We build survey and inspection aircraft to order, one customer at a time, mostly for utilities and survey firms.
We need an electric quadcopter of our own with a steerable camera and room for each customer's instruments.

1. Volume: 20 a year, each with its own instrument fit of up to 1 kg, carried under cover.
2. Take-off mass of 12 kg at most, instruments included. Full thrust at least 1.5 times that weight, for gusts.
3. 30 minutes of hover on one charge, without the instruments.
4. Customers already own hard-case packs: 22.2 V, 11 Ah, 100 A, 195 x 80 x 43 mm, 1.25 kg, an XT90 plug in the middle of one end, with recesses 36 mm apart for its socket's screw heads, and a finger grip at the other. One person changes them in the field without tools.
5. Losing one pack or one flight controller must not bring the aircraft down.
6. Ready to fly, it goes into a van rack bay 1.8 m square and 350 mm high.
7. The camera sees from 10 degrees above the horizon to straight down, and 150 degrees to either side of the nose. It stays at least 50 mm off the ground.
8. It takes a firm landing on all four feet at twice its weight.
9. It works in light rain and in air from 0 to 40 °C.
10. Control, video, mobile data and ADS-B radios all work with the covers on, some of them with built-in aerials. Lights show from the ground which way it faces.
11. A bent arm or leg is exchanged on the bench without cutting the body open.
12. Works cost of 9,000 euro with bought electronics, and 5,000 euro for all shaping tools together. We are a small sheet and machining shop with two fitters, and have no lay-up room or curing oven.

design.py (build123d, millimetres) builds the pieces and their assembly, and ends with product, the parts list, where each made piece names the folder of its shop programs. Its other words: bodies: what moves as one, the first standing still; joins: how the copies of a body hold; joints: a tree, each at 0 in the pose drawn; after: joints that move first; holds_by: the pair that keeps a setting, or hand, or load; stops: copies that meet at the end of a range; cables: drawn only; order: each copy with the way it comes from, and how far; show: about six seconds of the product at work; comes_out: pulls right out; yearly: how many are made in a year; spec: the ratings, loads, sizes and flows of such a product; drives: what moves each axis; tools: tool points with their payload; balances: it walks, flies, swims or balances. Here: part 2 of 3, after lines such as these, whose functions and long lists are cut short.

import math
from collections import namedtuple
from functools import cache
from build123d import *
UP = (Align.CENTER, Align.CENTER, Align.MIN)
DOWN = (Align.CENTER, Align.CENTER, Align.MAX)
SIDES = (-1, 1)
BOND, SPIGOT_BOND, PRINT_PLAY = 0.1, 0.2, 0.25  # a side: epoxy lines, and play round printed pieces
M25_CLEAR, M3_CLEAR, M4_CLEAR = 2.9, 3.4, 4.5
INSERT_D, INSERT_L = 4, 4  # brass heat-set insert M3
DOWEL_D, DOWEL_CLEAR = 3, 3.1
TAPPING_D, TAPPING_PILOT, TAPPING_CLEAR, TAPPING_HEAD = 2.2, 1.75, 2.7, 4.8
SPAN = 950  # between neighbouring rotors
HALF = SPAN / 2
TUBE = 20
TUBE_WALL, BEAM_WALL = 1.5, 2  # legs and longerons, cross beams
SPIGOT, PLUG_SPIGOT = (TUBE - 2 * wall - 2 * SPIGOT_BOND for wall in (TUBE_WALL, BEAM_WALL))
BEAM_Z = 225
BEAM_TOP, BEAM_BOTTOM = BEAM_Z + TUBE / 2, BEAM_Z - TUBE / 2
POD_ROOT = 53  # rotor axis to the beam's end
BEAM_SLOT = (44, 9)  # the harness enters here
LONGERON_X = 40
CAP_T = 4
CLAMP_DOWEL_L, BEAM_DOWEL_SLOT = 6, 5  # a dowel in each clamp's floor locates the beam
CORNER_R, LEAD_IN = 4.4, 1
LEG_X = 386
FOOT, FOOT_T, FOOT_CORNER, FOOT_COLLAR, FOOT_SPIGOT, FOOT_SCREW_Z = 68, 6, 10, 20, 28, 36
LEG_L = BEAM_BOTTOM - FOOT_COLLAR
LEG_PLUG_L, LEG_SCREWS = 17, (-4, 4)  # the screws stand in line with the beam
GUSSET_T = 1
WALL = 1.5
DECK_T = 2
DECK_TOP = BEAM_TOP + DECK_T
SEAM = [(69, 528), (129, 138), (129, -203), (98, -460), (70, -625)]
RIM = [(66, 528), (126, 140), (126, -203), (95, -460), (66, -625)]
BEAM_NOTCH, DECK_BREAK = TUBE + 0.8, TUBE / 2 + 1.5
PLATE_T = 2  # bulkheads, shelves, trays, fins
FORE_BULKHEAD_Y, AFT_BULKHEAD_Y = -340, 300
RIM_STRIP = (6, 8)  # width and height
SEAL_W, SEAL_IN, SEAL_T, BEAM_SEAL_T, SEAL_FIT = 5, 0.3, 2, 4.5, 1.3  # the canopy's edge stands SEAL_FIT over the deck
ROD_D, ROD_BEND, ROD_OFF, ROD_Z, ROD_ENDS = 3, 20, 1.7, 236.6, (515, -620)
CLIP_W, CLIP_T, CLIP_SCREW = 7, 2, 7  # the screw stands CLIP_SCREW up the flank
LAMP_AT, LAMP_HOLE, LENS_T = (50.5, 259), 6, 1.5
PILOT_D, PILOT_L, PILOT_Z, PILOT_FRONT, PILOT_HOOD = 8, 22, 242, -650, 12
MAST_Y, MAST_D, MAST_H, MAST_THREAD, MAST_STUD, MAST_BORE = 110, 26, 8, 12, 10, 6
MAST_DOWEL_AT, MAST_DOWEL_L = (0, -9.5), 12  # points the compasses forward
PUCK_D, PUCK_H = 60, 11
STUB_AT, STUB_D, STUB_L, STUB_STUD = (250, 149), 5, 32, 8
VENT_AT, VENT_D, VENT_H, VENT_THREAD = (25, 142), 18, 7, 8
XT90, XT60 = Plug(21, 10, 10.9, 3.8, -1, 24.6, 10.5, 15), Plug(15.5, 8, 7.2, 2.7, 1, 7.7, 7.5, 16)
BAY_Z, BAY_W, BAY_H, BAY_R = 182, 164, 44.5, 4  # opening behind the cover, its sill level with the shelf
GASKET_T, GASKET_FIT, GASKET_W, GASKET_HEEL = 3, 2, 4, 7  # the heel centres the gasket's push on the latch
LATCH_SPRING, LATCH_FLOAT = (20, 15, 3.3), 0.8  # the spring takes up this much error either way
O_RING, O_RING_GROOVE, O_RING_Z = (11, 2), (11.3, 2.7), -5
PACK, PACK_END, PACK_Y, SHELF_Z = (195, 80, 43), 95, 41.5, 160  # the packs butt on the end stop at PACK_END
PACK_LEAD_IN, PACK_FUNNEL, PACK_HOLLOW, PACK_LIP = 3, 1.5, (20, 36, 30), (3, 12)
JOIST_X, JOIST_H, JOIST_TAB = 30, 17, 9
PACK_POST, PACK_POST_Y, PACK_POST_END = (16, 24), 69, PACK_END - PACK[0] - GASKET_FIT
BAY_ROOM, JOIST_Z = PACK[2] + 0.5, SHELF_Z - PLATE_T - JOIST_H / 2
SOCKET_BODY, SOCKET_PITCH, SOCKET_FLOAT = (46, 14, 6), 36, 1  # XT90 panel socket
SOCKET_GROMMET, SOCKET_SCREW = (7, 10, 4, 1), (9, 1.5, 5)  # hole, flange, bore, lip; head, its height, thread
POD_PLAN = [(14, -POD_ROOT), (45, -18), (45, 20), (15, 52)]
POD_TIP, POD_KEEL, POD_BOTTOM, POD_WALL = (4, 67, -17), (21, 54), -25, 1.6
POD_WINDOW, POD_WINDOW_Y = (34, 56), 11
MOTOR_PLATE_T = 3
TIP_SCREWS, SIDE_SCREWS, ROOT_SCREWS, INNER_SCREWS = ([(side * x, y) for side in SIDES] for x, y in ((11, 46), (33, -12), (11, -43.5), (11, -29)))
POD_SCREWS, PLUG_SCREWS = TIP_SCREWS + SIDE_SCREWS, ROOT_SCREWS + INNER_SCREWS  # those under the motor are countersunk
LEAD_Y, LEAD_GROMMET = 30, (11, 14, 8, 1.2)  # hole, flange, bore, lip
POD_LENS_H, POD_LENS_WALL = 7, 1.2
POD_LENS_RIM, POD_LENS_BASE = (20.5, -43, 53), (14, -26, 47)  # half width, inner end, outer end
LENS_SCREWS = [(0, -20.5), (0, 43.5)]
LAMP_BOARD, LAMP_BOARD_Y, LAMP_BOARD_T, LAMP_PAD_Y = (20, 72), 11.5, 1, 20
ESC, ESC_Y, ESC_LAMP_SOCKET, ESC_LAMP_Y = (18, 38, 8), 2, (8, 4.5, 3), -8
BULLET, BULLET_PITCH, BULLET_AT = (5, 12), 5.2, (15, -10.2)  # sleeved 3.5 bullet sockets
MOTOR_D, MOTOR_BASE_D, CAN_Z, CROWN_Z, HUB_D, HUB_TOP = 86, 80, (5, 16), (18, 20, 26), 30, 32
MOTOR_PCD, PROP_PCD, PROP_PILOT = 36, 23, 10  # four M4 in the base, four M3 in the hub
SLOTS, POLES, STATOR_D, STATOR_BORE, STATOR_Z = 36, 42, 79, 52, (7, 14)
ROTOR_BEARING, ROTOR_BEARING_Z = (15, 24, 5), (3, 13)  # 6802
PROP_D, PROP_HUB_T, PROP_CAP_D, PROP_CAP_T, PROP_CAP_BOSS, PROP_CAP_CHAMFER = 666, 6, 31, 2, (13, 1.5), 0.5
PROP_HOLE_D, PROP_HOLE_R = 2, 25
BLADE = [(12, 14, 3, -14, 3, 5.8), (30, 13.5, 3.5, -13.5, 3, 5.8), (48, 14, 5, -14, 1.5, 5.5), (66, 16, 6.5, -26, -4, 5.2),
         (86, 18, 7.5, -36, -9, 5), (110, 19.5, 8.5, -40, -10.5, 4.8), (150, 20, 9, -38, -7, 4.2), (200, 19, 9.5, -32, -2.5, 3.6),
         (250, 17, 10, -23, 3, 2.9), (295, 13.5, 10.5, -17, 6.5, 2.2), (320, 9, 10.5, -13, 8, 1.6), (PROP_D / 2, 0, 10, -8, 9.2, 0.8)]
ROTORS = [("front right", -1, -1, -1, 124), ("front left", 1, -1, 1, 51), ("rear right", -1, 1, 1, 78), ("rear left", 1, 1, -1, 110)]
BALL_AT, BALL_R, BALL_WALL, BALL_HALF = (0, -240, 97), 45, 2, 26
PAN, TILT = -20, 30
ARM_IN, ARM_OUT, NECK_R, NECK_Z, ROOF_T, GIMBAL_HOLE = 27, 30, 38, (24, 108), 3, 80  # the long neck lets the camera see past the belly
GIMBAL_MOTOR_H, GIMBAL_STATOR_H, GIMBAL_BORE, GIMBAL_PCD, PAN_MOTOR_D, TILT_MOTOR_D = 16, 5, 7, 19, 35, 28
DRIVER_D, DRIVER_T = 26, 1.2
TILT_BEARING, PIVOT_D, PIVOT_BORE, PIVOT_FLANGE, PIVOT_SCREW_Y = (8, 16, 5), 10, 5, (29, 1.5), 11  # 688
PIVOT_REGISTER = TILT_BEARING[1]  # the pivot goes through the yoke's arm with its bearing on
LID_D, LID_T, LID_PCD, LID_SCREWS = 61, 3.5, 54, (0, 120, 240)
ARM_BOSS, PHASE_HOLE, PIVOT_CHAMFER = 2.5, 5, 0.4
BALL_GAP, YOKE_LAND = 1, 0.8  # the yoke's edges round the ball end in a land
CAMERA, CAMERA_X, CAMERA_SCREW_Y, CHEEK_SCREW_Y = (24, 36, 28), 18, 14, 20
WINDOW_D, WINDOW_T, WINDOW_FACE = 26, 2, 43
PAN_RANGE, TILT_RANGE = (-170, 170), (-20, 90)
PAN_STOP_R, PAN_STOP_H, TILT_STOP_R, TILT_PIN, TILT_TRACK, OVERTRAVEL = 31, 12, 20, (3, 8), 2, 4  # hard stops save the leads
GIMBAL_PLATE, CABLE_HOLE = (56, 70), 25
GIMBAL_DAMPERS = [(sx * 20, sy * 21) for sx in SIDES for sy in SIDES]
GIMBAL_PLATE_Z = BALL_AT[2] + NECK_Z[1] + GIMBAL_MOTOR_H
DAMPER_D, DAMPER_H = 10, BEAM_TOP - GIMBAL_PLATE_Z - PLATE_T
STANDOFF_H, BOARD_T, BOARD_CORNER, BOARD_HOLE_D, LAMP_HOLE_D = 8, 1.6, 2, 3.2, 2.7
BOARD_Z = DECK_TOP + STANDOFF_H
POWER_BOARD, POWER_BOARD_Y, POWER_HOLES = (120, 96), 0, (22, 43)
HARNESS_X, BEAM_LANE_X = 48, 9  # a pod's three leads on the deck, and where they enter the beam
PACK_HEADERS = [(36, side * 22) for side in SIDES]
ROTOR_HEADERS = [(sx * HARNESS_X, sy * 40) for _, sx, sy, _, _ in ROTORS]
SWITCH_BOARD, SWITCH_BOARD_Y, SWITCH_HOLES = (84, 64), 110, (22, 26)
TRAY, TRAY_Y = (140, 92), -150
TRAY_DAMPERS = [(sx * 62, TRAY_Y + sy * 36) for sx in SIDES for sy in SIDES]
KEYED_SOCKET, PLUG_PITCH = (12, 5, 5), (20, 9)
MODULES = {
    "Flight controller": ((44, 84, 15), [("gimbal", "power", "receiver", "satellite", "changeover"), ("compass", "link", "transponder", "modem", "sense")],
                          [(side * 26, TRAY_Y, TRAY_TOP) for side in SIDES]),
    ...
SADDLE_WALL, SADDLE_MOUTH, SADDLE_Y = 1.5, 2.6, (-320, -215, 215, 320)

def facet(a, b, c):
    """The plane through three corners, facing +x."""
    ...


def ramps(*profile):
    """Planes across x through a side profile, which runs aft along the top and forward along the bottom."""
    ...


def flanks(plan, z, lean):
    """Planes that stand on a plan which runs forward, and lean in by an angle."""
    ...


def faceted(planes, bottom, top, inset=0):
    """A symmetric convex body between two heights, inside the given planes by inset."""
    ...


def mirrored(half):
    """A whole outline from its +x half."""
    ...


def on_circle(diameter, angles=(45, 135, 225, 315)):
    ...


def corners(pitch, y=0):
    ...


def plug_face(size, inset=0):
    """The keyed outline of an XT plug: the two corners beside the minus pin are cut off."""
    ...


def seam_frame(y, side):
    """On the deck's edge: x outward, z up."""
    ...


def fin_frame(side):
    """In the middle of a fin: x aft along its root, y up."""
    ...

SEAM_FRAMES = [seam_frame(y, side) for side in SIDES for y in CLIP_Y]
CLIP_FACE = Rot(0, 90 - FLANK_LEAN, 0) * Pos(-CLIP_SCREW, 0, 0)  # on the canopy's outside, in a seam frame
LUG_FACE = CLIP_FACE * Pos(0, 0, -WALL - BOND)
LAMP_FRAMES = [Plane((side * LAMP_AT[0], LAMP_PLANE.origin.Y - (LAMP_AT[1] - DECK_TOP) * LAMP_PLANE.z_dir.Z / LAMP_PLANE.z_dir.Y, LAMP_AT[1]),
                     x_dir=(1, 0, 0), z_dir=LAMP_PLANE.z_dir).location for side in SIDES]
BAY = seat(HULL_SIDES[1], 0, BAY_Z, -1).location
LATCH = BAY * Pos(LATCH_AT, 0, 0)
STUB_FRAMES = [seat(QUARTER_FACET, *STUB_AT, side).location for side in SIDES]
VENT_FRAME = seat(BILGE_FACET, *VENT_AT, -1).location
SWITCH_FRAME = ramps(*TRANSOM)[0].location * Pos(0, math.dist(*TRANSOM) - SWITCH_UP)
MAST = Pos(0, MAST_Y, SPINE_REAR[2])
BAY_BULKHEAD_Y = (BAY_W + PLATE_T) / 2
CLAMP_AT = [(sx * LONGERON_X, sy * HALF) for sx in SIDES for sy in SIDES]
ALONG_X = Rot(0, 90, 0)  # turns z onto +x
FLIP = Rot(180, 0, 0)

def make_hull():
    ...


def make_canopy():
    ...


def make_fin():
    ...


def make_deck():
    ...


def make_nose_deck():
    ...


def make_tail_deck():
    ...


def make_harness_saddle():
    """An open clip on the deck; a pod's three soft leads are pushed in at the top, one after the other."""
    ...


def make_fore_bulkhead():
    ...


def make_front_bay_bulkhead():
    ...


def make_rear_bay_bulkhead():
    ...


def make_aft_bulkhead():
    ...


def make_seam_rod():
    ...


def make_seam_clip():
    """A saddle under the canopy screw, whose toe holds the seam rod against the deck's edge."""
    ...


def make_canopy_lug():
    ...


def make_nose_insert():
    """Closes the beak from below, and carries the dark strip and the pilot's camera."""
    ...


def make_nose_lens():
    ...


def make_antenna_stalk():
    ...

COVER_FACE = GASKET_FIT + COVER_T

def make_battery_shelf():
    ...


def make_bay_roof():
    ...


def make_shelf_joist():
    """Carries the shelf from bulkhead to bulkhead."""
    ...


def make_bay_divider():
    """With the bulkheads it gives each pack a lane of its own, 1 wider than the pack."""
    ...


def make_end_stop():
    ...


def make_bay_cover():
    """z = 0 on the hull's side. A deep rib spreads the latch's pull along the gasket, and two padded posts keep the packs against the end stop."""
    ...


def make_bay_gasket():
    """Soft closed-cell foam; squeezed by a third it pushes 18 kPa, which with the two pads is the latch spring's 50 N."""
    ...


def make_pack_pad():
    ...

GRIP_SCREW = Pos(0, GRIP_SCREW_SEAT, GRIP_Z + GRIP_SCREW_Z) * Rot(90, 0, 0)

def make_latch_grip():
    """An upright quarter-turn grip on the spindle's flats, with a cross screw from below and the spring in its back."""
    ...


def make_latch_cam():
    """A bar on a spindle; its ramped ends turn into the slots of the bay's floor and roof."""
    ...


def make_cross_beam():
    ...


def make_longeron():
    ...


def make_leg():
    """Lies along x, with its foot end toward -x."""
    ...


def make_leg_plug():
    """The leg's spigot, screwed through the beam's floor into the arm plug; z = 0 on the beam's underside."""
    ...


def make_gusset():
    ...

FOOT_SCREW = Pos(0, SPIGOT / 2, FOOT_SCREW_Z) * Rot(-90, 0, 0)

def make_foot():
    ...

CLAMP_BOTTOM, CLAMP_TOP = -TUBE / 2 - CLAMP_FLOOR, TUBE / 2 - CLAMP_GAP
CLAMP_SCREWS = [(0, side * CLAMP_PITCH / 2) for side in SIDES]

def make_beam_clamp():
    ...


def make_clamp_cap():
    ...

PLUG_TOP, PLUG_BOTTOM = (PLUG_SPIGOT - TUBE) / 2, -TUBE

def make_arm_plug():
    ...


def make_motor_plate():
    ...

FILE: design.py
def pod_form(inset, top):
    rim = [(x, y, -MOTOR_PLATE_T) for x, y in POD_PLAN]
    keel = (*POD_KEEL, POD_BOTTOM)
    planes = [*flanks(POD_PLAN[2::-1], 0, 0), facet(rim[2], rim[3], POD_TIP), facet(*[(x, y, z - 1) for x, y, z in rim[1:3]], keel),
              *ramps(rim[3][1:], POD_TIP[1:], keel[1:], (-POD_ROOT, POD_BOTTOM), rim[0][1:])]
    return faceted(planes, POD_BOTTOM - 1, top, inset)


def make_pod():
    with BuildPart() as pod:
        add(pod_form(0, -MOTOR_PLATE_T))
        add(pod_form(POD_WALL, 0), mode=Mode.SUBTRACT)
        with Locations(*[(x, y, -MOTOR_PLATE_T) for x, y in POD_SCREWS]):
            Cylinder(4, -POD_BOTTOM, align=DOWN)
        with Locations(*[(x, y, POD_BOTTOM) for x, y in LENS_SCREWS]):
            Cylinder(3, 7, align=UP)
        add(pod_form(0, -MOTOR_PLATE_T), mode=Mode.INTERSECT)
        with Locations(*[(x, y, -MOTOR_PLATE_T) for x, y in POD_SCREWS]):
            Cylinder(INSERT_D / 2, INSERT_L + 2, align=DOWN, mode=Mode.SUBTRACT)
        with Locations(*[(x, y, POD_BOTTOM) for x, y in LENS_SCREWS]):
            Cylinder(TAPPING_PILOT / 2, 7, align=UP, mode=Mode.SUBTRACT)
        with Locations((0, -POD_ROOT, PLUG_BOTTOM - 0.2)):
            Box(PLUG_SPIGOT + 1.2, 4 * POD_WALL, TUBE, align=UP, mode=Mode.SUBTRACT)
        with BuildSketch(Plane.XY.offset(POD_BOTTOM)):
            with Locations((0, POD_WINDOW_Y)):
                RectangleRounded(*POD_WINDOW, 3)
        extrude(amount=POD_WALL + 0.1, mode=Mode.SUBTRACT)
    return pod.part


LENS_SCREW_SEAT = -LAMP_BOARD_T - 3.5


def make_pod_lens():
    """A faceted dish; its two posts clamp the lamp board against the pod."""
    def dish(inset, depth):
        with BuildPart() as form:
            for (half, inner, outer), z in ((POD_LENS_RIM, 0), (POD_LENS_BASE, -depth)):
                with BuildSketch(Plane.XY.offset(z)):
                    Polygon(*mirrored([(half - inset, inner + 2 * inset), (half - inset, outer - inset)]), align=None)
            loft(ruled=True)
        return form.part

    with BuildPart() as lens:
        add(dish(0, POD_LENS_H))
        add(dish(1.6 * POD_LENS_WALL, POD_LENS_H - POD_LENS_WALL), mode=Mode.SUBTRACT)
        with Locations(*[(x, y, -POD_LENS_H) for x, y in LENS_SCREWS]):
            Cylinder(3.3, POD_LENS_H - LAMP_BOARD_T, align=UP)
            Cylinder(TAPPING_CLEAR / 2, POD_LENS_H, align=UP, mode=Mode.SUBTRACT)
            Cylinder(TAPPING_HEAD / 2, POD_LENS_H + LENS_SCREW_SEAT, align=UP, mode=Mode.SUBTRACT)
        with Locations((0, POD_WINDOW_Y, 0)):
            Cylinder(1.5, 2 * POD_LENS_H, mode=Mode.SUBTRACT)  # drain
    return lens.part


def make_propeller_cap():
    with BuildPart() as cap:
        Cylinder(PROP_CAP_D / 2, PROP_CAP_T, align=UP)
        chamfer(cap.edges().sort_by(Axis.Z)[-1], PROP_CAP_CHAMFER)
        Cylinder(PROP_CAP_BOSS[0] / 2, PROP_CAP_T + PROP_CAP_BOSS[1], align=UP)
        Hole(PROP_PILOT / 2)
        with Locations(*on_circle(PROP_PCD)):
            Hole(M3_CLEAR / 2)
    return cap.part


# ======== gimbal

TILT_MOTOR_FACE = -ARM_IN + GIMBAL_MOTOR_H  # where the ball is screwed to the rotor
LID_IN = BALL_HALF - LID_T
CHEEK_R, ARM_R = (math.sqrt(BALL_R ** 2 - x ** 2) for x in (ARM_OUT, ARM_IN + YOKE_LAND))
NECK_LIP_Z = math.sqrt((BALL_R + BALL_GAP) ** 2 - (NECK_R - YOKE_LAND) ** 2)


def make_gimbal_plate():
    with BuildPart() as plate:
        with BuildSketch():
            Circle(GIMBAL_PLATE[1] / 2)
            Rectangle(*GIMBAL_PLATE, mode=Mode.INTERSECT)
            Circle(GIMBAL_BORE / 2 + 1, mode=Mode.SUBTRACT)
            with Locations(*on_circle(GIMBAL_PCD)):
                Circle(M25_CLEAR / 2, mode=Mode.SUBTRACT)
            with Locations((0, GIMBAL_PCD / 2)):
                Circle(PHASE_HOLE / 2, mode=Mode.SUBTRACT)
            with Locations(*GIMBAL_DAMPERS, (0, PAN_STOP_R)):
                Circle(M3_CLEAR / 2, mode=Mode.SUBTRACT)
        extrude(amount=PLATE_T)
    return plate.part


def make_yoke():
    """A hollow neck that closes the hull's opening, and two flat arms with a cable duct behind each."""
    with BuildPart() as yoke:
        Sphere(BALL_R, rotation=(0, 90, 0))
        Cylinder(ARM_R, 2 * ARM_OUT, rotation=(0, 90, 0), mode=Mode.INTERSECT)
        with Locations((0, 0, NECK_Z[0])):
            Cylinder(NECK_R, NECK_Z[1] - NECK_Z[0], align=UP)
        with BuildPart(mode=Mode.SUBTRACT):
            Sphere(BALL_R + BALL_GAP, rotation=(0, 90, 0))
            Cylinder(BALL_R, NECK_LIP_Z, align=UP)
            Cylinder(NECK_R - BALL_WALL, NECK_Z[1] - ROOF_T, align=UP)
            Box(2 * ARM_IN, 4 * BALL_R, 2 * NECK_Z[1], mode=Mode.INTERSECT)
        with Locations(ALONG_X, Rot(0, -90, 0)):
            with Locations((0, 0, ARM_OUT)):
                Cylinder(CHEEK_R + 0.3, BALL_R, align=UP, mode=Mode.SUBTRACT)
                with Locations(*[(0, side * CHEEK_SCREW_Y) for side in SIDES]):
                    Cylinder(3.4, ARM_BOSS, align=UP)
                    Cylinder(TAPPING_PILOT / 2, 4 * ARM_BOSS, mode=Mode.SUBTRACT)
        for side in SIDES:
            with BuildSketch(Plane.XZ):
                duct = [(ARM_OUT, NECK_Z[0]), (34, NECK_Z[0]), (34, NECK_Z[1] - ROOF_T), (ARM_IN - 1, NECK_Z[1] - ROOF_T), (ARM_IN - 1, 43), (ARM_OUT, 43)]
                Polygon(*[(side * x, z) for x, z in duct[::side]], align=None)
            extrude(amount=4, both=True, mode=Mode.SUBTRACT)
        with Locations((0, 0, NECK_Z[1])):
            Cylinder(GIMBAL_BORE / 2 + 1, ROOF_T, align=DOWN, mode=Mode.SUBTRACT)
            with Locations(*on_circle(GIMBAL_PCD)):
                Cylinder(M25_CLEAR / 2, ROOF_T, align=DOWN, mode=Mode.SUBTRACT)
        with Locations(Rot(0, -90, 0) * Pos(0, 0, ARM_OUT)):
            Cylinder(GIMBAL_BORE / 2, ARM_OUT - ARM_IN, align=DOWN, mode=Mode.SUBTRACT)
            with Locations(*on_circle(GIMBAL_PCD)):
                Cylinder(M25_CLEAR / 2, ARM_OUT - ARM_IN, align=DOWN, mode=Mode.SUBTRACT)
            with Locations((0, GIMBAL_PCD / 2)):
                Cylinder(PHASE_HOLE / 2, ARM_OUT - ARM_IN, align=DOWN, mode=Mode.SUBTRACT)
        with Locations(ALONG_X * Pos(0, 0, ARM_OUT)):
            Cylinder(PIVOT_FLANGE[0] / 2, ARM_BOSS, align=UP)
            with Locations((0, 0, ARM_BOSS)):
                CounterSinkHole(PIVOT_REGISTER / 2 + PRINT_PLAY, PIVOT_REGISTER / 2 + PRINT_PLAY + PIVOT_CHAMFER, 4 * ARM_BOSS, counter_sink_angle=90)
            with Locations(*[(0, side * PIVOT_SCREW_Y) for side in SIDES]):
                Cylinder(TAPPING_PILOT / 2, 4 * ARM_BOSS, mode=Mode.SUBTRACT)
            with Locations((TILT_STOP_R, 0)):
                Cylinder(3.4, ARM_BOSS, align=UP)
                Cylinder(TILT_PIN[0] / 2 + BOND, 4 * ARM_BOSS, mode=Mode.SUBTRACT)
        with BuildSketch(Plane.XZ.offset(PAN_STOP_R)), Locations((0, NECK_Z[1])):
            Polygon(*mirrored([(4, 0), (1.5, 3.5), (1.5, 7.5)]), align=None)  # meets the pan stop
        extrude(amount=5, both=True)
    return yoke.part


CHEEK_SEAT = ARM_BOSS + 1.5


def make_cheek_cap():
    """Completes the sphere outside an arm; z = 0 on the arm, and +x is up."""
    with BuildPart() as cap:
        with Locations((0, 0, -ARM_OUT)):
            Sphere(BALL_R)
            Sphere(BALL_R - 1.2, mode=Mode.SUBTRACT)
        with Locations(*[(0, side * CHEEK_SCREW_Y, ARM_BOSS) for side in SIDES]):
            Cylinder(3.4, BALL_R - ARM_OUT, align=UP)
        with Locations((0, 0, -ARM_OUT)):
            Sphere(BALL_R, mode=Mode.INTERSECT)
        split(bisect_by=Plane.XY)
        with Locations(*[(0, side * CHEEK_SCREW_Y) for side in SIDES]):
            Cylinder(TAPPING_CLEAR / 2, CHEEK_SEAT, align=UP, mode=Mode.SUBTRACT)
            with Locations((0, 0, CHEEK_SEAT)):
                Cylinder(TAPPING_HEAD / 2, BALL_R, align=UP, mode=Mode.SUBTRACT)
        with Locations((CHEEK_R, 0, 0)):
            Box(16, 8, 4, align=UP, mode=Mode.SUBTRACT)  # opens into the yoke's duct
    return cap.part


WINDOW = Pos(0, -WINDOW_FACE, 0) * Rot(90, 0, 0)


def make_camera_ball():
    """A spherical drum about z, with the tilt motor's well below and the lid's seat above."""
    well, inner = TILT_MOTOR_D / 2 + 1, BALL_R - BALL_WALL
    rim = lambda r, z: (math.sqrt(r * r - z * z), z)
    floor, ledge = -BALL_HALF + BALL_WALL, LID_IN - BALL_WALL
    with BuildPart() as ball:
        with BuildSketch(Plane.XZ):
            with BuildLine():
                ThreePointArc(rim(BALL_R, -BALL_HALF), (BALL_R, 0), rim(BALL_R, BALL_HALF))
                Polyline(rim(BALL_R, BALL_HALF), (LID_D / 2 + PRINT_PLAY, BALL_HALF), (LID_D / 2 + PRINT_PLAY, LID_IN), (LID_D / 2 - 2, LID_IN), (LID_D / 2 - 2, ledge), rim(inner, ledge))
                ThreePointArc(rim(inner, ledge), (inner, 0), rim(inner, floor))
                Polyline(rim(inner, floor), (well + BALL_WALL, floor), (well + BALL_WALL, TILT_MOTOR_FACE + BALL_WALL), (GIMBAL_BORE / 2, TILT_MOTOR_FACE + BALL_WALL),
                         (GIMBAL_BORE / 2, TILT_MOTOR_FACE), (well, TILT_MOTOR_FACE), (well, -BALL_HALF), rim(BALL_R, -BALL_HALF))
            make_face()
        revolve(axis=Axis.Z)
        with Locations(*[(x, y, LID_IN) for x, y in on_circle(LID_PCD, LID_SCREWS)]):
            Cylinder(3, 6.5, align=DOWN)
            Cylinder(TAPPING_PILOT / 2, 6.5, align=DOWN, mode=Mode.SUBTRACT)
        with Locations(*[(x, y, TILT_MOTOR_FACE) for x, y in on_circle(GIMBAL_PCD)]):
            Cylinder(M25_CLEAR / 2, BALL_WALL, align=UP, mode=Mode.SUBTRACT)
        with Locations(WINDOW * Pos(0, 0, -1)):
            Cylinder(WINDOW_D / 2 + 1.5, WINDOW_T + 0.5, align=DOWN)
        with Locations(WINDOW * Pos(0, 0, -WINDOW_T)):
            Cylinder(WINDOW_D / 2 + PRINT_PLAY, 3 * WINDOW_T, align=UP, mode=Mode.SUBTRACT)
            Cylinder(WINDOW_D / 2 - 1.5, 3 * WINDOW_T, mode=Mode.SUBTRACT)
    return ball.part


LID_SCREW_SEAT, CAMERA_SCREW_SEAT, LID_BORE = LID_IN + 1.5, BALL_HALF - 3, TILT_BEARING[1] + 0.05


def make_ball_lid():
    """Closes the drum, and carries the camera and the tilt bearing."""
    seat_z = BALL_HALF - TILT_BEARING[2]
    with BuildPart() as lid:
        with Locations((0, 0, BALL_HALF)):
            Cylinder(LID_D / 2, LID_T, align=DOWN)
            Cylinder(TILT_BEARING[1] / 2 + 2.5, TILT_BEARING[2] + 1, align=DOWN)
            with Locations(*[(0, side * CAMERA_SCREW_Y) for side in SIDES]):
                Cylinder(4, BALL_HALF - CAMERA_X, align=DOWN)
        with Locations((0, 0, seat_z)):
            Cylinder(LID_BORE / 2, TILT_BEARING[2], align=UP, mode=Mode.SUBTRACT)  # bearing 688, with retaining compound
            Hole(TILT_BEARING[1] / 2 - 1)
        for spots, clear, head, z in (([(0, side * CAMERA_SCREW_Y) for side in SIDES], M25_CLEAR, 5.2, CAMERA_SCREW_SEAT),
                                      (on_circle(LID_PCD, LID_SCREWS), TAPPING_CLEAR, TAPPING_HEAD, LID_SCREW_SEAT)):
            with Locations(*[(x, y, z) for x, y in spots]):
                Cylinder(clear / 2, BALL_HALF, mode=Mode.SUBTRACT)
                Cylinder(head / 2, LID_T, align=UP, mode=Mode.SUBTRACT)
        with BuildSketch(Plane.XY.offset(BALL_HALF)):
            with BuildLine():
                track = CenterArc((0, 0), TILT_STOP_R, -TILT_RANGE[1] - OVERTRAVEL, TILT_RANGE[1] - TILT_RANGE[0] + 2 * OVERTRAVEL)
            SlotArc(track, TILT_PIN[0] + 1)  # the tilt stop runs here
        extrude(amount=-TILT_TRACK, mode=Mode.SUBTRACT)
    return lid.part


PIVOT_REGISTER_L, PIVOT_SHOULDER = (ARM_OUT + ARM_BOSS - face for face in (ARM_IN, BALL_HALF))
PIVOT_JOURNAL = TILT_BEARING[0] + 0.005
PIVOT_ENDS = (-PIVOT_SHOULDER - TILT_BEARING[2], PIVOT_FLANGE[1])


def make_tilt_pivot():
    """z = 0 on the arm's boss. The bearing is pressed on by its inner ring, with the flange on the anvil; the shoulder touches that ring only."""
    with BuildPart() as pivot:
        Cylinder(PIVOT_FLANGE[0] / 2, PIVOT_FLANGE[1], align=UP)
        Cylinder(PIVOT_REGISTER / 2, PIVOT_REGISTER_L, align=DOWN)
        chamfer(pivot.edges().sort_by(Axis.Z)[0], PIVOT_CHAMFER)
        Cylinder(PIVOT_D / 2, PIVOT_SHOULDER, align=DOWN)
        Cylinder(PIVOT_JOURNAL / 2, -PIVOT_ENDS[0], align=DOWN)  # bearing 688, k5
        chamfer(pivot.edges().sort_by(Axis.Z)[0], PIVOT_CHAMFER)
        Hole(PIVOT_BORE / 2)
        with Locations(*[(0, side * PIVOT_SCREW_Y) for side in SIDES]):
            Hole(TAPPING_CLEAR / 2)
    return pivot.part


def make_camera_window():
    with BuildPart() as window:
        Cylinder(WINDOW_D / 2, WINDOW_T, align=DOWN)
    return window.part


# ======== boards and tray

def bare_board(size, thickness, holes, diameter=BOARD_HOLE_D):
    with BuildPart() as board:
        with BuildSketch():
            RectangleRounded(*size, BOARD_CORNER)
            with Locations(*holes):
                Circle(diameter / 2, mode=Mode.SUBTRACT)
        extrude(amount=thickness)
    return board.part


LAMP_HOLES = [(x, y - LAMP_BOARD_Y) for x, y in LENS_SCREWS]


def make_power_board():
    with BuildPart() as board:
        add(bare_board(POWER_BOARD, BOARD_T, corners(POWER_HOLES)))
        with Locations(*PACK_HEADERS), GridLocations(0, XT90.pitch, 1, 2):
            Hole(XT90.pin / 2)
        with Locations(*ROTOR_HEADERS), GridLocations(XT60.pitch, 0, 2, 1):
            Hole(XT60.pin / 2)
    return board.part


def make_changeover_board():
    return bare_board(SWITCH_BOARD, BOARD_T, corners(SWITCH_HOLES))


def make_lamp_board():
    return bare_board(LAMP_BOARD, LAMP_BOARD_T, LAMP_HOLES, LAMP_HOLE_D)


def make_controller_tray():
    with BuildPart() as tray:
        with BuildSketch():
            RectangleRounded(*TRAY, 8)
            with Locations(*[(x, y - TRAY_Y) for x, y in TRAY_DAMPERS]):
                Circle(M3_CLEAR / 2, mode=Mode.SUBTRACT)
            with Locations(*[(x, 0) for x, _, _ in MODULES["Flight controller"][2]]):
                RectangleRounded(26, 60, 6, mode=Mode.SUBTRACT)
        extrude(amount=PLATE_T)
    return tray.part


# ======== bought units

def ring(outer, inner, z0, z1):
    with BuildPart() as part:
        with BuildSketch(Plane.XY.offset(z0)):
            Circle(outer / 2)
            Circle(inner / 2, mode=Mode.SUBTRACT)
        extrude(amount=z1 - z0)
    return part.part


def make_motor_base():
    """Spoked foot, bearing tube and the spider that carries the stator."""
    tube_top = ROTOR_BEARING_Z[1] + ROTOR_BEARING[2]
    with BuildPart() as base:
        add(ring(MOTOR_BASE_D, MOTOR_BASE_D - 5, 0, CAN_Z[0] - 0.5))
        add(ring(MOTOR_PCD + 8, ROTOR_BEARING[1], 0, STATOR_Z[0]))
        add(ring(ROTOR_BEARING[1] + 5, ROTOR_BEARING[1], 0, tube_top))
        add(ring(ROTOR_BEARING[1] + 1, ROTOR_BEARING[1] - 2, ROTOR_BEARING_Z[0] + ROTOR_BEARING[2], ROTOR_BEARING_Z[1]))
        add(ring(STATOR_BORE, STATOR_BORE - 3, *STATOR_Z))
        with PolarLocations(30, 6):
            Box(18, 4, 2.5, align=UP)
        with Locations((0, 0, STATOR_Z[0])), PolarLocations(19, 6):
            Box(12, 3, 5, align=UP)
        with Locations(*on_circle(MOTOR_PCD)):
            Cylinder(4 / 2, STATOR_Z[0] - 0.5, align=UP, mode=Mode.SUBTRACT)  # M4
    return base.part


def make_motor_stator():
    with BuildPart() as stator:
        with BuildSketch(Plane.XY.offset(STATOR_Z[0])):
            Circle(STATOR_BORE / 2 + 3)
            Circle(STATOR_BORE / 2, mode=Mode.SUBTRACT)
            with PolarLocations(STATOR_D / 2 - 1, SLOTS):
                Rectangle(1.8, 5.6)
        extrude(amount=STATOR_Z[1] - STATOR_Z[0])
        with Locations((0, 0, sum(STATOR_Z) / 2)), PolarLocations((STATOR_BORE + STATOR_D) / 4 + 0.5, SLOTS):
            Box(9.5, 4.4, STATOR_Z[1] - STATOR_Z[0] + 4)  # coils
    return stator.part


def make_motor_bell():
    """Magnet ring, fan slots, conical top, propeller hub and hollow shaft."""
    r, shaft, seat_z = MOTOR_D / 2, ROTOR_BEARING[0] / 2, ROTOR_BEARING_Z[1] + ROTOR_BEARING[2]
    with BuildPart() as bell:
        with BuildSketch(Plane.XZ):
            Polygon((3, 1.5), (shaft + 1, 1.5), (shaft + 1, ROTOR_BEARING_Z[0]), (shaft, ROTOR_BEARING_Z[0]), (shaft, seat_z), (shaft + 1, seat_z), (shaft + 1, seat_z + 3),
                    (HUB_D / 2, CROWN_Z[2] - 2), (r - 1.5, CROWN_Z[0]), (r, CROWN_Z[0]), (r, CROWN_Z[1]), (HUB_D / 2, CROWN_Z[2]), (HUB_D / 2, HUB_TOP),
                    (PROP_PILOT / 2 - 0.03, HUB_TOP), (PROP_PILOT / 2 - 0.03, HUB_TOP + PROP_HUB_T + PROP_CAP_T), (3, HUB_TOP + PROP_HUB_T + PROP_CAP_T), align=None)
        revolve(axis=Axis.Z)
        add(ring(MOTOR_D, MOTOR_D - 2.6, *CAN_Z))
        with Locations((0, 0, STATOR_Z[0] - 0.5)), PolarLocations(r - 2, POLES):
            Box(2, 4.6, STATOR_Z[1] - STATOR_Z[0] + 1, align=UP)  # magnets
        with Locations((0, 0, CAN_Z[1])), PolarLocations(r - 2, 12):
            Box(3.8, 3, CROWN_Z[0] - CAN_Z[1] + 1, align=UP)  # fan ribs
        with Locations(*[(x, y, HUB_TOP) for x, y in on_circle(PROP_PCD)]):
            Cylinder(3 / 2, 7.5, align=DOWN, mode=Mode.SUBTRACT)  # M3
    return bell.part


def make_bearing_ring(size, outer):
    """One ring of a ball bearing (bore, outside, width); the outer one takes in the balls."""
    inside, outside, width = size
    race = inside + 0.32 * (outside - inside)
    return ring(outside, race + 0.2, 0, width) if outer else ring(race, inside, 0, width)


def make_propeller(hand):
    """Two lofted blades along x; hand 1 turns anticlockwise seen from above."""
    def section_at(r, lead_y, lead_z, trail_y, trail_z, thickness):
        lead, trail = Vector(r, hand * lead_y, lead_z), Vector(r, hand * trail_y, trail_z)
        up = Vector(hand, 0, 0).cross(lead - trail).normalized() * thickness
        camber = min(max((r - 30) / 60, 0), 1) * 0.35
        at = lambda along, high: lead + (trail - lead) * along + up * (high + camber * 4 * along * (1 - along))
        return Wire([Edge.make_spline([at(1, 0.05), at(0.7, 0.36), at(0.35, 0.5), at(0.1, 0.37), at(0, 0), at(0.1, -0.37), at(0.35, -0.5), at(0.7, -0.36), at(1, -0.05)],
                                      parameters=[0, 3, 6, 8.5, 10, 11.5, 14, 17, 20]), Edge.make_line(at(1, -0.05), at(1, 0.05))])

    blade = Solid.make_loft([section_at(*row) for row in BLADE])
    with BuildPart() as propeller:
        Cylinder(PROP_CAP_D / 2 + 0.5, PROP_HUB_T, align=UP)
        with Locations(Pos(), Rot(0, 0, 180)):
            add(blade)
        Hole(PROP_PILOT / 2)
        with Locations(*on_circle(PROP_PCD)):
            Hole(3.2 / 2)
        with PolarLocations(PROP_HOLE_R, 2):
            Hole(PROP_HOLE_D / 2)
    return propeller.part


def make_speed_controller():
    """z = 0 under the motor plate. Its supply and signal leads are its own; the motor and the lamp plug in from below."""
    with BuildPart() as esc:
        Box(*ESC, align=DOWN)
        chamfer(esc.edges().group_by(Axis.Z)[0], 1)
        with BuildSketch(Plane.XZ.offset(-BULLET_AT[0])), Locations((0, BULLET_AT[1])), GridLocations(BULLET_PITCH, 0, 3, 1):
            Circle(BULLET[0] / 2)
        extrude(amount=BULLET[1])
        with Locations((0, ESC_LAMP_Y, -ESC[2])):
            Box(*ESC_LAMP_SOCKET, align=DOWN)
    return esc.part


def make_battery():
    """z = 0 on the shelf, x = 0 at the plug end. At the other end two fingers go into a hollow, and hook down behind its lip."""
    plug_end = Plane.YZ.shift_origin((0, 0, BAY_ROOM / 2))
    with BuildPart() as pack:
        Box(*PACK, align=(Align.MAX, Align.CENTER, Align.MIN))
        fillet(pack.edges().filter_by(Axis.X), 5)
        chamfer(pack.faces().sort_by(Axis.X)[-1].edges(), PACK_LEAD_IN)
        chamfer(pack.faces().sort_by(Axis.X)[0].edges(), PACK_LEAD_IN / 2)
        extrude(plug_end * plug_face(XT90, -0.1), amount=-XT90.nose - 0.5, mode=Mode.SUBTRACT)
        extrude(plug_end * plug_face(XT90, -0.1 - PACK_FUNNEL), amount=-PACK_FUNNEL, taper=45, mode=Mode.SUBTRACT)
        with Locations(plug_end), GridLocations(SOCKET_PITCH, 0, 2, 1):
            Cylinder(SOCKET_GROMMET[1] / 2 + 0.8, SOCKET_GROMMET[3] + SOCKET_SCREW[1] + 0.5, align=DOWN, mode=Mode.SUBTRACT)
        with Locations((-PACK[0], 0, (PACK[2] - PACK_HOLLOW[2]) / 2)):
            Box(*PACK_HOLLOW, align=(Align.MIN, Align.CENTER, Align.MIN), mode=Mode.SUBTRACT)
            Box(PACK_LIP[0], PACK_HOLLOW[1], PACK_LIP[1], align=(Align.MIN, Align.CENTER, Align.MIN))
    return pack.part


def make_battery_socket():
    """z = 0 on the grommets behind the end stop; the nose points to -z."""
    with BuildPart() as socket:
        with BuildSketch():
            RectangleRounded(*SOCKET_BODY[:2], 3)
            with GridLocations(SOCKET_PITCH, 0, 2, 1):
                Circle(3 / 2, mode=Mode.SUBTRACT)  # M3
        extrude(amount=SOCKET_BODY[2])
        extrude(plug_face(XT90), amount=-SOCKET_GROMMET[3] - PLATE_T - XT90.nose)
        chamfer(socket.edges().group_by(Axis.Z)[0], LEAD_IN)
    return socket.part


def make_shoulder_screw():
    """Its shoulder seats on the socket, which so floats on the grommet."""
    (_, _, shoulder, lip), (head, high, thread) = SOCKET_GROMMET, SOCKET_SCREW
    grip = PLATE_T + 2 * lip
    with BuildPart() as screw:
        Cylinder(head / 2, high, align=UP)
        Cylinder(shoulder / 2, grip, align=DOWN)
        Cylinder(3 / 2, grip + thread, align=DOWN)  # M3
        with BuildSketch(Plane.XY.offset(high)):
            RegularPolygon(1, 6, major_radius=False)
        extrude(amount=-2, mode=Mode.SUBTRACT)
    return screw.part


def mating_end(size, shrouded, toward):
    """Gives a housing its shroud or its nose, which is a light push fit in the other's shroud."""
    if shrouded:
        extrude(plug_face(size, 1), amount=-toward * size.nose, mode=Mode.SUBTRACT)
    else:
        extrude(plug_face(size, 0.98), amount=toward * size.nose)


def make_header(size, shrouded):
    """The right-angle half on the board; z = 0 where the two housings meet."""
    with BuildPart() as header:
        extrude(plug_face(size), amount=-size.pins_back - size.pin / 2)
        mating_end(size, shrouded, 1)
        with Locations(*[Pos(side * size.pitch / 2, 0, -size.pins_back) * Rot(90, 0, 0) for side in SIDES]):
            Cylinder(size.pin / 2 - 0.1, size.height / 2 + BOARD_T + 1, align=UP)
    return header.part


def make_lead_plug(size, shrouded):
    with BuildPart() as plug:
        extrude(plug_face(size), amount=size.length)
        mating_end(size, shrouded, -1)
    return plug.part


def sockets(name):
    """Where each of a unit's sockets stands on its top."""
    columns = MODULES[name][1]
    return {socket: ((i - (len(columns) - 1) / 2) * PLUG_PITCH[0], (k - (len(column) - 1) / 2) * PLUG_PITCH[1])
            for i, column in enumerate(columns) for k, socket in enumerate(column)}

def make_module(name):
    """A cased unit with keyed sockets on top."""
    length, width, height = MODULES[name][0]
    with BuildPart() as module:
        with BuildSketch():
            RectangleRounded(length, width, 3)
        extrude(amount=height)
        chamfer(module.edges().group_by(Axis.Z)[-1], 1)
        with Locations(*[(x, y, height) for x, y in sockets(name).values()]):
            Box(*KEYED_SOCKET, align=UP)
            with Locations((0, KEYED_SOCKET[1] / 2)):
                Box(3, 2, KEYED_SOCKET[2] - 1, align=UP)
    return module.part


def make_damper():
    with BuildPart() as damper:
        Cylinder(DAMPER_D / 2, DAMPER_H, align=UP)
        with Locations((0, 0, DAMPER_H / 2)):
            Torus(DAMPER_D / 2 + 2, 3, mode=Mode.SUBTRACT)
        with Locations((0, 0, 0), (0, 0, DAMPER_H - 4)):
            Cylinder(3 / 2, 4, align=UP, mode=Mode.SUBTRACT)  # M3
    return damper.part


def make_gimbal_motor(diameter, rotor):
    """z = 0 on the stator's face; the rotor's face is GIMBAL_MOTOR_H above it. Four M2.5 in each."""
    core, gap = diameter - 5, 0.3
    with BuildPart() as motor:
        if rotor:
            add(ring(diameter, core + 2 * gap, GIMBAL_STATOR_H + gap, GIMBAL_MOTOR_H))
            add(ring(diameter, GIMBAL_BORE, GIMBAL_MOTOR_H - 4.5, GIMBAL_MOTOR_H))
            add(ring(GIMBAL_BORE + 2, GIMBAL_BORE, 1, GIMBAL_MOTOR_H))
        else:
            add(ring(diameter, GIMBAL_BORE + 2.06, 0, GIMBAL_STATOR_H))
            add(ring(core, GIMBAL_BORE + 2.06, 0, GIMBAL_MOTOR_H - 4.5 - gap))
        with Locations(*[(x, y, GIMBAL_MOTOR_H - 4 if rotor else 0) for x, y in on_circle(GIMBAL_PCD)]):
            Cylinder(2.5 / 2, 4 if rotor else 5.5, align=UP, mode=Mode.SUBTRACT)
    return motor.part


def make_axis_driver():
    with BuildPart() as driver:
        add(ring(DRIVER_D, GIMBAL_BORE, 0, DRIVER_T))
        with PolarLocations(9, 4):
            Box(4, 4, DRIVER_T + 1, align=UP)  # encoder, bridge, processor and socket
        with Locations(*on_circle(GIMBAL_PCD)):
            Hole(2.7 / 2)
    return driver.part


def make_camera():
    """In the drum's frame: z along the tilt axis, the lens toward -y."""
    with BuildPart() as camera:
        with Locations((0, 0, CAMERA_X)):
            Box(CAMERA[2], CAMERA[1], CAMERA[0], align=DOWN)
        chamfer(camera.edges().filter_by(Axis.Y), 2)
        with Locations(Rot(90, 0, 0)):
            Cylinder(6, 27, align=UP)
        with Locations(*[(0, side * CAMERA_SCREW_Y, CAMERA_X) for side in SIDES]):
            Cylinder(2.5 / 2, 4, align=DOWN, mode=Mode.SUBTRACT)
        with Locations((0, 0, CAMERA_X)):
            Box(*KEYED_SOCKET, align=DOWN, mode=Mode.SUBTRACT)  # its plug lies flush
    return camera.part


def turned(*outline):
    """A solid of revolution from (radius, z) corners."""
    with BuildPart() as part:
        with BuildSketch(Plane.XZ):
            Polygon(*outline, align=None)
        revolve(axis=Axis.Z)
    return part.part


def make_satellite_antenna():
    r = PUCK_D / 2
    with BuildPart() as puck:
        add(turned((0, 0), (r - 2, 0), (r, 2), (r, PUCK_H - 4), (r - 4, PUCK_H - 1.5), (r / 2, PUCK_H - 0.6), (r / 2 - 1, PUCK_H), (0, PUCK_H)))
        Cylinder(MAST_BORE / 2 - BOND, 3, align=DOWN)  # the leads' ferrule centres it
        with Locations(MAST_DOWEL_AT):
            Cylinder(DOWEL_D / 2 + BOND, 3, align=UP, mode=Mode.SUBTRACT)
    return puck.part


def make_stub_antenna():
    r = STUB_D / 2
    return turned((0, -STUB_STUD), (3, -STUB_STUD), (3, 0), (4.5, 0), (4.5, 7), (r, 10), (r, STUB_L - 1), (r - 1, STUB_L), (0, STUB_L))


def make_vent():
    r = VENT_D / 2
    return turned((0, -VENT_H), (VENT_THREAD / 2, -VENT_H), (VENT_THREAD / 2, 0), (r - 3, 0), (r, 0.6), (r, VENT_H - 4), (r - 2, VENT_H - 1.5), (r / 2, VENT_H), (0, VENT_H))


def make_stop_switch():
    """Locking toggle; z = 0 on the wall's inside."""
    with BuildPart() as switch:
        Box(13, 8, 10, align=DOWN)
        Cylinder(3, 7, align=UP)  # M6 x 0.75
        Cylinder(1.5, 16, align=UP)
        with Locations((0, 0, -10)), GridLocations(4.7, 0, 3, 1):
            Box(0.8, 2, 4, align=DOWN)
    return switch.part


def make_nose_lamp():
    """z = 0 on the canopy's inside; the barrel centres it in the hole."""
    barrel = (LAMP_HOLE - BOND) / 2
    return turned((0, -2), (4.2, -2), (4.2, 0), (barrel, 0), (barrel, 1.2), (1.5, WALL), (0, WALL))


def make_pilot_camera():
    return turned((0, -PILOT_L), (PILOT_D / 2, -PILOT_L), (PILOT_D / 2, 0), (2.5, 0), (1.5, 0.6), (0, 0.8))


def make_screw(kind, d, length):
    """The origin is the middle of the face that bears on the work; the shank points to -z."""
    r = d / 2
    head = {"socket": {2.5: 4.5, 3: 5.5, 4: 7}.get(d), "button": 1.9 * d, "sunk": 2.24 * d, "tapping": {2.2: 4.2, 2.9: 5.5}.get(d)}[kind] / 2
    high = {"socket": d, "button": 0.55 * d, "sunk": 0, "tapping": 0.82 * d}[kind]
    crown = {"socket": [(r, 0), (head, 0), (head, 0.9 * high), (head - 0.1 * d, high)], "sunk": [(r, r - head), (head, 0)]}.get(
        kind, [(r, 0), (head, 0), (head, 0.15 * high), (0.8 * head, 0.65 * high), (0.5 * head, high)])
    tip = [(0, -length), (0.2, -length), (r, 0.8 * d - length)] if kind == "tapping" else [(0, -length), (r - 0.12 * d, -length), (r, 0.12 * d - length)]
    with BuildPart() as screw:
        add(turned(*tip, *crown, (0, high)))
        with BuildSketch(Plane.XY.offset(high)):
            RegularPolygon(0.4 * d if kind == "socket" else 0.33 * d, 4 if kind == "tapping" else 6, major_radius=False)
        extrude(amount=-0.4 * d, mode=Mode.SUBTRACT)
    return screw.part


def make_hexagon(d, flats, height):
    with BuildPart() as nut:
        with BuildSketch():
            RegularPolygon(flats / 2, 6, major_radius=False)
            Circle(d / 2, mode=Mode.SUBTRACT)
        extrude(amount=height)
    return nut.part


def make_standoff(height):
    flats = 5.5
    with BuildPart() as standoff:
        Cylinder(0.59 * flats, height, align=UP)
        chamfer(standoff.edges().filter_by(GeomType.CIRCLE), 0.08 * flats)
        with BuildSketch():
            RegularPolygon(flats / 2, 6, major_radius=False, rotation=30)
        extrude(amount=height, mode=Mode.INTERSECT)
        Hole(3 / 2)  # M3
    return standoff.part


def make_grommet(size, plate):
    """z = 0 on the plate's top."""
    hole, flange, bore, lip = size
    with BuildPart() as grommet:
        add(ring(flange, bore, -plate - lip, lip))
        add(ring(flange, hole, -plate, 0), mode=Mode.SUBTRACT)
    return grommet.part


def strip(plan, inset, section, front, rear, left_only=False):
    """Sponge rubber that is laid along the inside of a plan, between two stations."""
    with BuildPart() as laid:
        with BuildSketch():
            for depth, mode in ((inset, Mode.ADD), (inset + section[0], Mode.SUBTRACT)):
                with BuildSketch(mode=mode):
                    Polygon(*mirrored(plan[::-1]), align=None)
                    offset(amount=-depth, kind=Kind.INTERSECTION)
            with Locations((0, front)):
                Rectangle(SPAN, rear - front, align=(Align.MIN if left_only else Align.CENTER, Align.MIN), mode=Mode.INTERSECT)
        extrude(amount=section[1] / 2, both=True)
    return laid.part


def make_rim_strip():
    """Bonds the hull to the deck; its shear takes up the 1.7 that the hull grows more than the longerons in 40 K."""
    return strip(RIM, WALL, RIM_STRIP, DECK_BREAK - HALF, HALF - DECK_BREAK, left_only=True)


def make_side_seal():
    return strip(SEAM, SEAL_IN, (SEAL_W, SEAL_T), DECK_BREAK - HALF, HALF - DECK_BREAK, left_only=True)


def make_nose_seal():
    return strip(SEAM, SEAL_IN, (SEAL_W, SEAL_T), -SPAN, -HALF - DECK_BREAK)


def make_tail_seal():
    return strip(SEAM, SEAL_IN, (SEAL_W, SEAL_T), HALF + DECK_BREAK, SPAN)


def make_beam_seal():
    """Sticks on a beam, and carries the seal across the break in the deck."""
    with BuildPart() as seal:
        Box(SEAL_W, 2 * DECK_BREAK, BEAM_SEAL_T, align=UP)
    return seal.part


def make_slot_edging():
    """z = 0 on the beam's outside."""
    lip, reach = 0.8, 1.5
    with BuildPart() as edging:
        with BuildSketch(Plane.XY.offset(lip)):
            SlotOverall(*(size + 2 * reach for size in BEAM_SLOT))
            SlotOverall(*(size - 2 * lip for size in BEAM_SLOT), mode=Mode.SUBTRACT)
        extrude(amount=-BEAM_WALL - 2 * lip)
        with BuildSketch():
            Rectangle(2 * BEAM_SLOT[0], TUBE)
            SlotOverall(*BEAM_SLOT, mode=Mode.SUBTRACT)
        extrude(amount=-BEAM_WALL, mode=Mode.SUBTRACT)
    return edging.part


def make_o_ring():
    with BuildPart() as o_ring:
        Torus(sum(O_RING) / 2, O_RING[1] / 2)
    return o_ring.part


def make_dowel(d, length):
    return turned((0, 0), (d / 2 - 0.15, 0), (d / 2, 0.5), (d / 2, length - 0.5), (d / 2 - 0.15, length), (0, length))


def make_insert():
    return ring(INSERT_D, 3, -INSERT_L, 0)


# ======== where things stand

PODS = [Pos(sx * HALF, sy * HALF, BEAM_TOP) * Rot(0, 0, -90 * sx) for _, sx, sy, _, _ in ROTORS]
SPINS = [Pos(sx * HALF, sy * HALF, BEAM_TOP) * Rot(0, 0, angle) for _, sx, sy, _, angle in ROTORS]
FEET = [Pos(sx * LEG_X, sy * HALF, 0) * Rot(0, 0, -90 * sx) for _, sx, sy, _, _ in ROTORS]
CLAMPS = [Pos(x, y, BEAM_Z) * Rot(0, 0, 180 * (y > 0)) for x, y in CLAMP_AT]
STAND = Rot(90, 0, 0)  # stands a flat piece up across the fuselage
LEG_TOPS = [frame * Pos(0, 0, BEAM_BOTTOM) for frame in FEET]
END_STOP = Plane.YZ.offset(PACK_END).location * Pos(0, SHELF_Z + BAY_ROOM / 2, 0)
PACK_SOCKETS = [END_STOP * Pos(side * PACK_Y, 0, PLATE_T + SOCKET_GROMMET[3]) for side in SIDES]
SOCKET_EARS = on_circle(SOCKET_PITCH, (0, 180))
PACK_PLUGS = [Pos(x, POWER_BOARD_Y + y, BOARD_Z + BOARD_T) * Plane.YZ.location * Pos(0, XT90.height / 2, XT90.pins_back) for x, y in PACK_HEADERS]
ROTOR_PLUGS = [Pos(x, POWER_BOARD_Y + y, BOARD_Z + BOARD_T) * Rot(0, 0, 180 * (y > 0)) * STAND * Pos(0, XT60.height / 2, XT60.pins_back) for x, y in ROTOR_HEADERS]
YOKE = Pos(BALL_AT) * Rot(0, 0, PAN)
DRUM = YOKE * Rot(TILT, 0, 0) * ALONG_X
PAN_MOTOR = Pos(*BALL_AT[:2], GIMBAL_PLATE_Z) * FLIP
CHEEKS = [YOKE * Rot(0, -90, 0) * Pos(0, 0, ARM_OUT), YOKE * ALONG_X * Rot(0, 0, 180) * Pos(0, 0, ARM_OUT)]
PIVOT = CHEEKS[1] * Pos(0, 0, ARM_BOSS)
DRIVERS = [PAN_MOTOR * FLIP * Pos(0, 0, PLATE_T), CHEEKS[0]]
INSIDE = Pos(0, 0, -WALL)


def spots(frames, points, z=0, flip=False):
    """Each of the points, at height z, in each of the frames."""
    return [frame * Pos(x, y, z) * (FLIP if flip else Pos()) for frame in frames for x, y in points]


def stands(name):
    return [Pos(at) for at in MODULES[name][2]]


if __name__ == "__main__":
    beam, longeron, leg, gusset, foot, clamp, clamp_cap = make_cross_beam(), make_longeron(), make_leg(), make_gusset(), make_foot(), make_beam_clamp(), make_clamp_cap()
    joist, saddle, edging, pad = make_shelf_joist(), make_harness_saddle(), make_slot_edging(), make_pack_pad()
    fin, rod, clip, lug, nose_lens = make_fin(), make_seam_rod(), make_seam_clip(), make_canopy_lug(), make_nose_lens()
    plug, motor_plate, pod, pod_lens, lamp_board, prop_cap = make_arm_plug(), make_motor_plate(), make_pod(), make_pod_lens(), make_lamp_board(), make_propeller_cap()
    base, stator, bell, esc, grommet = make_motor_base(), make_motor_stator(), make_motor_bell(), make_speed_controller(), make_grommet(LEAD_GROMMET, MOTOR_PLATE_T)
    outer_ring, inner_ring = make_bearing_ring(ROTOR_BEARING, True), make_bearing_ring(ROTOR_BEARING, False)
    propeller = {hand: make_propeller(hand) for hand in SIDES}
    module = {name: make_module(name) for name in MODULES}
    battery, battery_socket, damper, driver, cheek_cap = make_battery(), make_battery_socket(), make_damper(), make_axis_driver(), make_cheek_cap()
    stub, thin_nut, nose_lamp, insert, standoff = make_stub_antenna(), make_hexagon(6, 10, 3), make_nose_lamp(), make_insert(), make_standoff(STANDOFF_H)
    leg_plug, clamp_dowel, rim_strip, side_seal, beam_seal = make_leg_plug(), make_dowel(DOWEL_D, CLAMP_DOWEL_L), make_rim_strip(), make_side_seal(), make_beam_seal()
    socket_grommet, shoulder_screw = make_grommet(SOCKET_GROMMET, PLATE_T), make_shoulder_screw()
    pack_header, pack_plug, rotor_header, rotor_plug = make_header(XT90, True), make_lead_plug(XT90, False), make_header(XT60, False), make_lead_plug(XT60, True)
    screw = cache(make_screw)
    world = [Pos()]
    assembly = Compound(children=[
        Pos() * make_hull(),  # Hull-1
        Pos() * make_canopy(),  # Canopy-1
        Pos(0, 0, BEAM_TOP) * make_deck(),  # Deck-1
        Pos(0, 0, BEAM_TOP) * make_nose_deck(),  # Nose deck-1
        Pos(0, 0, BEAM_TOP) * make_tail_deck(),  # Tail deck-1
        *[Pos(side * HARNESS_X, y, DECK_TOP) * saddle for side in SIDES for y in SADDLE_Y],  # Harness saddle
        *[Pos(0, 0, BEAM_TOP - RIM_STRIP[1] / 2) * Rot(0, turn, 0) * rim_strip for turn in (180, 0)],  # Rim strip
        *[Pos(0, 0, DECK_TOP + SEAL_T / 2) * Rot(0, turn, 0) * side_seal for turn in (180, 0)],  # Side seal
        Pos(0, 0, DECK_TOP + SEAL_T / 2) * make_nose_seal(),  # Nose seal-1
        Pos(0, 0, DECK_TOP + SEAL_T / 2) * make_tail_seal(),  # Tail seal-1
        *[seam_frame(end * HALF, side) * Pos(-SEAL_IN - SEAL_W / 2, 0, -DECK_T) * beam_seal for end in SIDES for side in SIDES],  # Beam seal
        Pos(0, FORE_BULKHEAD_Y, 0) * STAND * make_fore_bulkhead(),  # Fore bulkhead-1
        Pos(0, -BAY_BULKHEAD_Y, 0) * STAND * make_front_bay_bulkhead(),  # Front bay bulkhead-1
        Pos(0, BAY_BULKHEAD_Y, 0) * STAND * make_rear_bay_bulkhead(),  # Rear bay bulkhead-1
        Pos(0, AFT_BULKHEAD_Y, 0) * STAND * make_aft_bulkhead(),  # Aft bulkhead-1
        *[fin_frame(side) * fin for side in SIDES],  # Fin
        *[Pos(0, 0, ROD_Z) * Rot(0, turn, 0) * rod for turn in (180, 0)],  # Seam rod
        *[frame * clip for frame in SEAM_FRAMES],  # Seam clip
        *[frame * lug for frame in SEAM_FRAMES],  # Canopy lug
        *[frame * LUG_FACE * insert for frame in SEAM_FRAMES],  # Lug insert
        *[frame * CLIP_FACE * Pos(0, 0, CLIP_T) * screw("button", 3, 8) for frame in SEAM_FRAMES],  # Canopy screw
        Pos() * make_nose_insert(),  # Nose insert-1
        Pos(0, PILOT_FRONT + 1, PILOT_Z) * STAND * make_pilot_camera(),  # Pilot camera-1
        *[frame * Pos(0, 0, BOND + LENS_T / 2) * Rot(0, turn, 0) * nose_lens for frame, turn in zip(LAMP_FRAMES, (180, 0))],  # Nose lens
        *[frame * INSIDE * nose_lamp for frame in LAMP_FRAMES],  # Nose lamp
        MAST * make_antenna_stalk(),  # Antenna stalk-1
        MAST * Pos(*MAST_DOWEL_AT, BOND - WALL) * make_dowel(DOWEL_D, MAST_DOWEL_L),  # Stalk dowel-1
        MAST * Pos(0, 0, MAST_H) * make_satellite_antenna(),  # Satellite antenna-1
        MAST * INSIDE * FLIP * make_hexagon(MAST_THREAD, 18, 6),  # Stalk nut-1
        VENT_FRAME * INSIDE * FLIP * make_hexagon(VENT_THREAD, 13, 4),  # Vent nut-1
        VENT_FRAME * make_vent(),  # Vent-1
        *[frame * INSIDE * FLIP * thin_nut for frame in STUB_FRAMES],  # Antenna nut
        *[frame * stub for frame in STUB_FRAMES],  # Stub antenna
        SWITCH_FRAME * INSIDE * make_stop_switch(),  # Stop switch-1
        SWITCH_FRAME * thin_nut,  # Switch nut-1
        # battery bay
        Pos(0, 0, SHELF_Z - PLATE_T) * make_battery_shelf(),  # Battery shelf-1
        Pos(0, 0, SHELF_Z + BAY_ROOM) * make_bay_roof(),  # Bay roof-1
        *[Plane.YZ.offset(side * JOIST_X).location * Pos(0, JOIST_Z, 0) * joist for side in SIDES],  # Shelf joist
        END_STOP * make_end_stop(),  # End stop-1
        Pos(0, 0, SHELF_Z + BAY_ROOM / 2) * STAND * make_bay_divider(),  # Bay divider-1
        *[frame * battery_socket for frame in PACK_SOCKETS],  # Battery socket
        *[at * socket_grommet for at in spots(PACK_SOCKETS, SOCKET_EARS, -SOCKET_GROMMET[3])],  # Socket grommet
        *[at * shoulder_screw for at in spots(PACK_SOCKETS, SOCKET_EARS, -PLATE_T - 2 * SOCKET_GROMMET[3], True)],  # Socket screw
        *[Pos(PACK_END, side * PACK_Y, SHELF_Z) * battery for side in SIDES],  # Battery
        BAY * make_bay_cover(),  # Bay cover-1
        BAY * Pos(0, 0, GASKET_FIT - GASKET_T) * make_bay_gasket(),  # Bay gasket-1
        *[Plane.YZ.offset(PACK_POST_END).location * Pos(side * PACK_POST_Y, BAY_Z + 1) * pad for side in SIDES],  # Pack pad
        LATCH * make_latch_grip(),  # Latch grip-1
        LATCH * Pos(0, 0, COVER_FACE) * ring(*LATCH_SPRING[:2], 0, LATCH_SPRING[2]),  # Latch spring-1
        LATCH * make_latch_cam(),  # Latch cam-1
        LATCH * Pos(0, 0, O_RING_Z) * make_o_ring(),  # Latch seal-1
        LATCH * GRIP_SCREW * screw("tapping", 2.9, 25),  # Latch screw-1
        # H frame and legs
        *[Pos(0, side * HALF, BEAM_Z) * Rot(0, 0, 180 * (side > 0)) * beam for side in SIDES],  # Cross beam
        *[Pos(0, side * (HALF - TUBE / 2), BEAM_Z) * Rot(90 * side, 0, 0) * edging for side in SIDES],  # Slot edging
        *[Pos(side * LONGERON_X, 0, BEAM_Z) * Rot(0, 0, 90) * longeron for side in SIDES],  # Longeron
        *[frame * clamp for frame in CLAMPS],  # Beam clamp
        *[frame * Pos(0, 0, CLAMP_BOTTOM) * clamp_dowel for frame in CLAMPS],  # Clamp dowel
        *[frame * Pos(0, 0, TUBE / 2) * clamp_cap for frame in CLAMPS],  # Clamp cap
        *[at * screw("socket", 4, 14) for at in spots(CLAMPS, CLAMP_SCREWS, TUBE / 2 + CAP_T)],  # Clamp screw
        *[frame * leg_plug for frame in LEG_TOPS],  # Leg plug
        *[at * screw("socket", 4, 25) for at in spots(LEG_TOPS, [(0, y) for y in LEG_SCREWS], -LEG_PLUG_L, True)],  # Leg screw
        *[frame * Plane((0, 0, FOOT_COLLAR + LEG_L / 2), x_dir=(0, 0, 1), z_dir=(0, 1, 0)).location * leg for frame in FEET],  # Leg
        *[Pos(frame.position) * Pos(0, side * ((TUBE + GUSSET_T) / 2 + BOND), BEAM_Z) * STAND * gusset for frame in FEET for side in SIDES],  # Gusset
        *[frame * foot for frame in FEET],  # Foot
        *[frame * FOOT_SCREW * insert for frame in FEET],  # Foot insert
        *[frame * FOOT_SCREW * Pos(0, 0, (TUBE - SPIGOT) / 2) * screw("button", 3, 6) for frame in FEET],  # Foot screw
        # pods
        *[frame * plug for frame in PODS],  # Arm plug
        *[frame * motor_plate for frame in PODS],  # Motor plate
        *[at * screw("sunk", 3, 10) for at in spots(PODS, INNER_SCREWS, -0.04)],  # Plug screw
        *[at * screw("socket", 3, 10) for at in spots(PODS, ROOT_SCREWS)],  # Root screw
        *[frame * Pos(0, LEAD_Y, 0) * grommet for frame in PODS],  # Lead grommet
        *[frame * pod for frame in PODS],  # Pod
        *[at * insert for at in spots(PODS, POD_SCREWS, -MOTOR_PLATE_T)],  # Pod insert
        *[at * screw("sunk", 3, 8) for at in spots(PODS, SIDE_SCREWS, -0.04)],  # Pod screw
        *[at * screw("socket", 3, 8) for at in spots(PODS, TIP_SCREWS)],  # Tip screw
        *[frame * Pos(0, ESC_Y, -MOTOR_PLATE_T) * esc for frame in PODS],  # Speed controller
        *[frame * Pos(0, LAMP_BOARD_Y, POD_BOTTOM) * Rot(0, 180, 0) * lamp_board for frame in PODS],  # Lamp board
        *[frame * Pos(0, 0, POD_BOTTOM) * pod_lens for frame in PODS[:2]],  # Front pod lens
        *[frame * Pos(0, 0, POD_BOTTOM) * pod_lens for frame in PODS[2:]],  # Rear pod lens
        *[at * screw("tapping", TAPPING_D, 9.5) for at in spots(PODS, LENS_SCREWS, POD_BOTTOM + LENS_SCREW_SEAT, True)],  # Lens screw
        # rotors
        *[frame * base for frame in PODS],  # Motor base
        *[frame * stator for frame in PODS],  # Motor stator
        *[frame * Pos(0, 0, z) * outer_ring for frame in PODS for z in ROTOR_BEARING_Z],  # Motor bearing outer
        *[frame * Pos(0, 0, z) * inner_ring for frame in PODS for z in ROTOR_BEARING_Z],  # Motor bearing inner
        *[frame * bell for frame in SPINS],  # Motor bell
        *[at * screw("socket", 4, 8) for at in spots(PODS, on_circle(MOTOR_PCD), -MOTOR_PLATE_T, True)],  # Motor screw
        *[frame * Pos(0, 0, HUB_TOP) * propeller[-1] for frame in SPINS[::3]],  # Clockwise propeller
        *[frame * Pos(0, 0, HUB_TOP) * propeller[1] for frame in SPINS[1:3]],  # Anticlockwise propeller
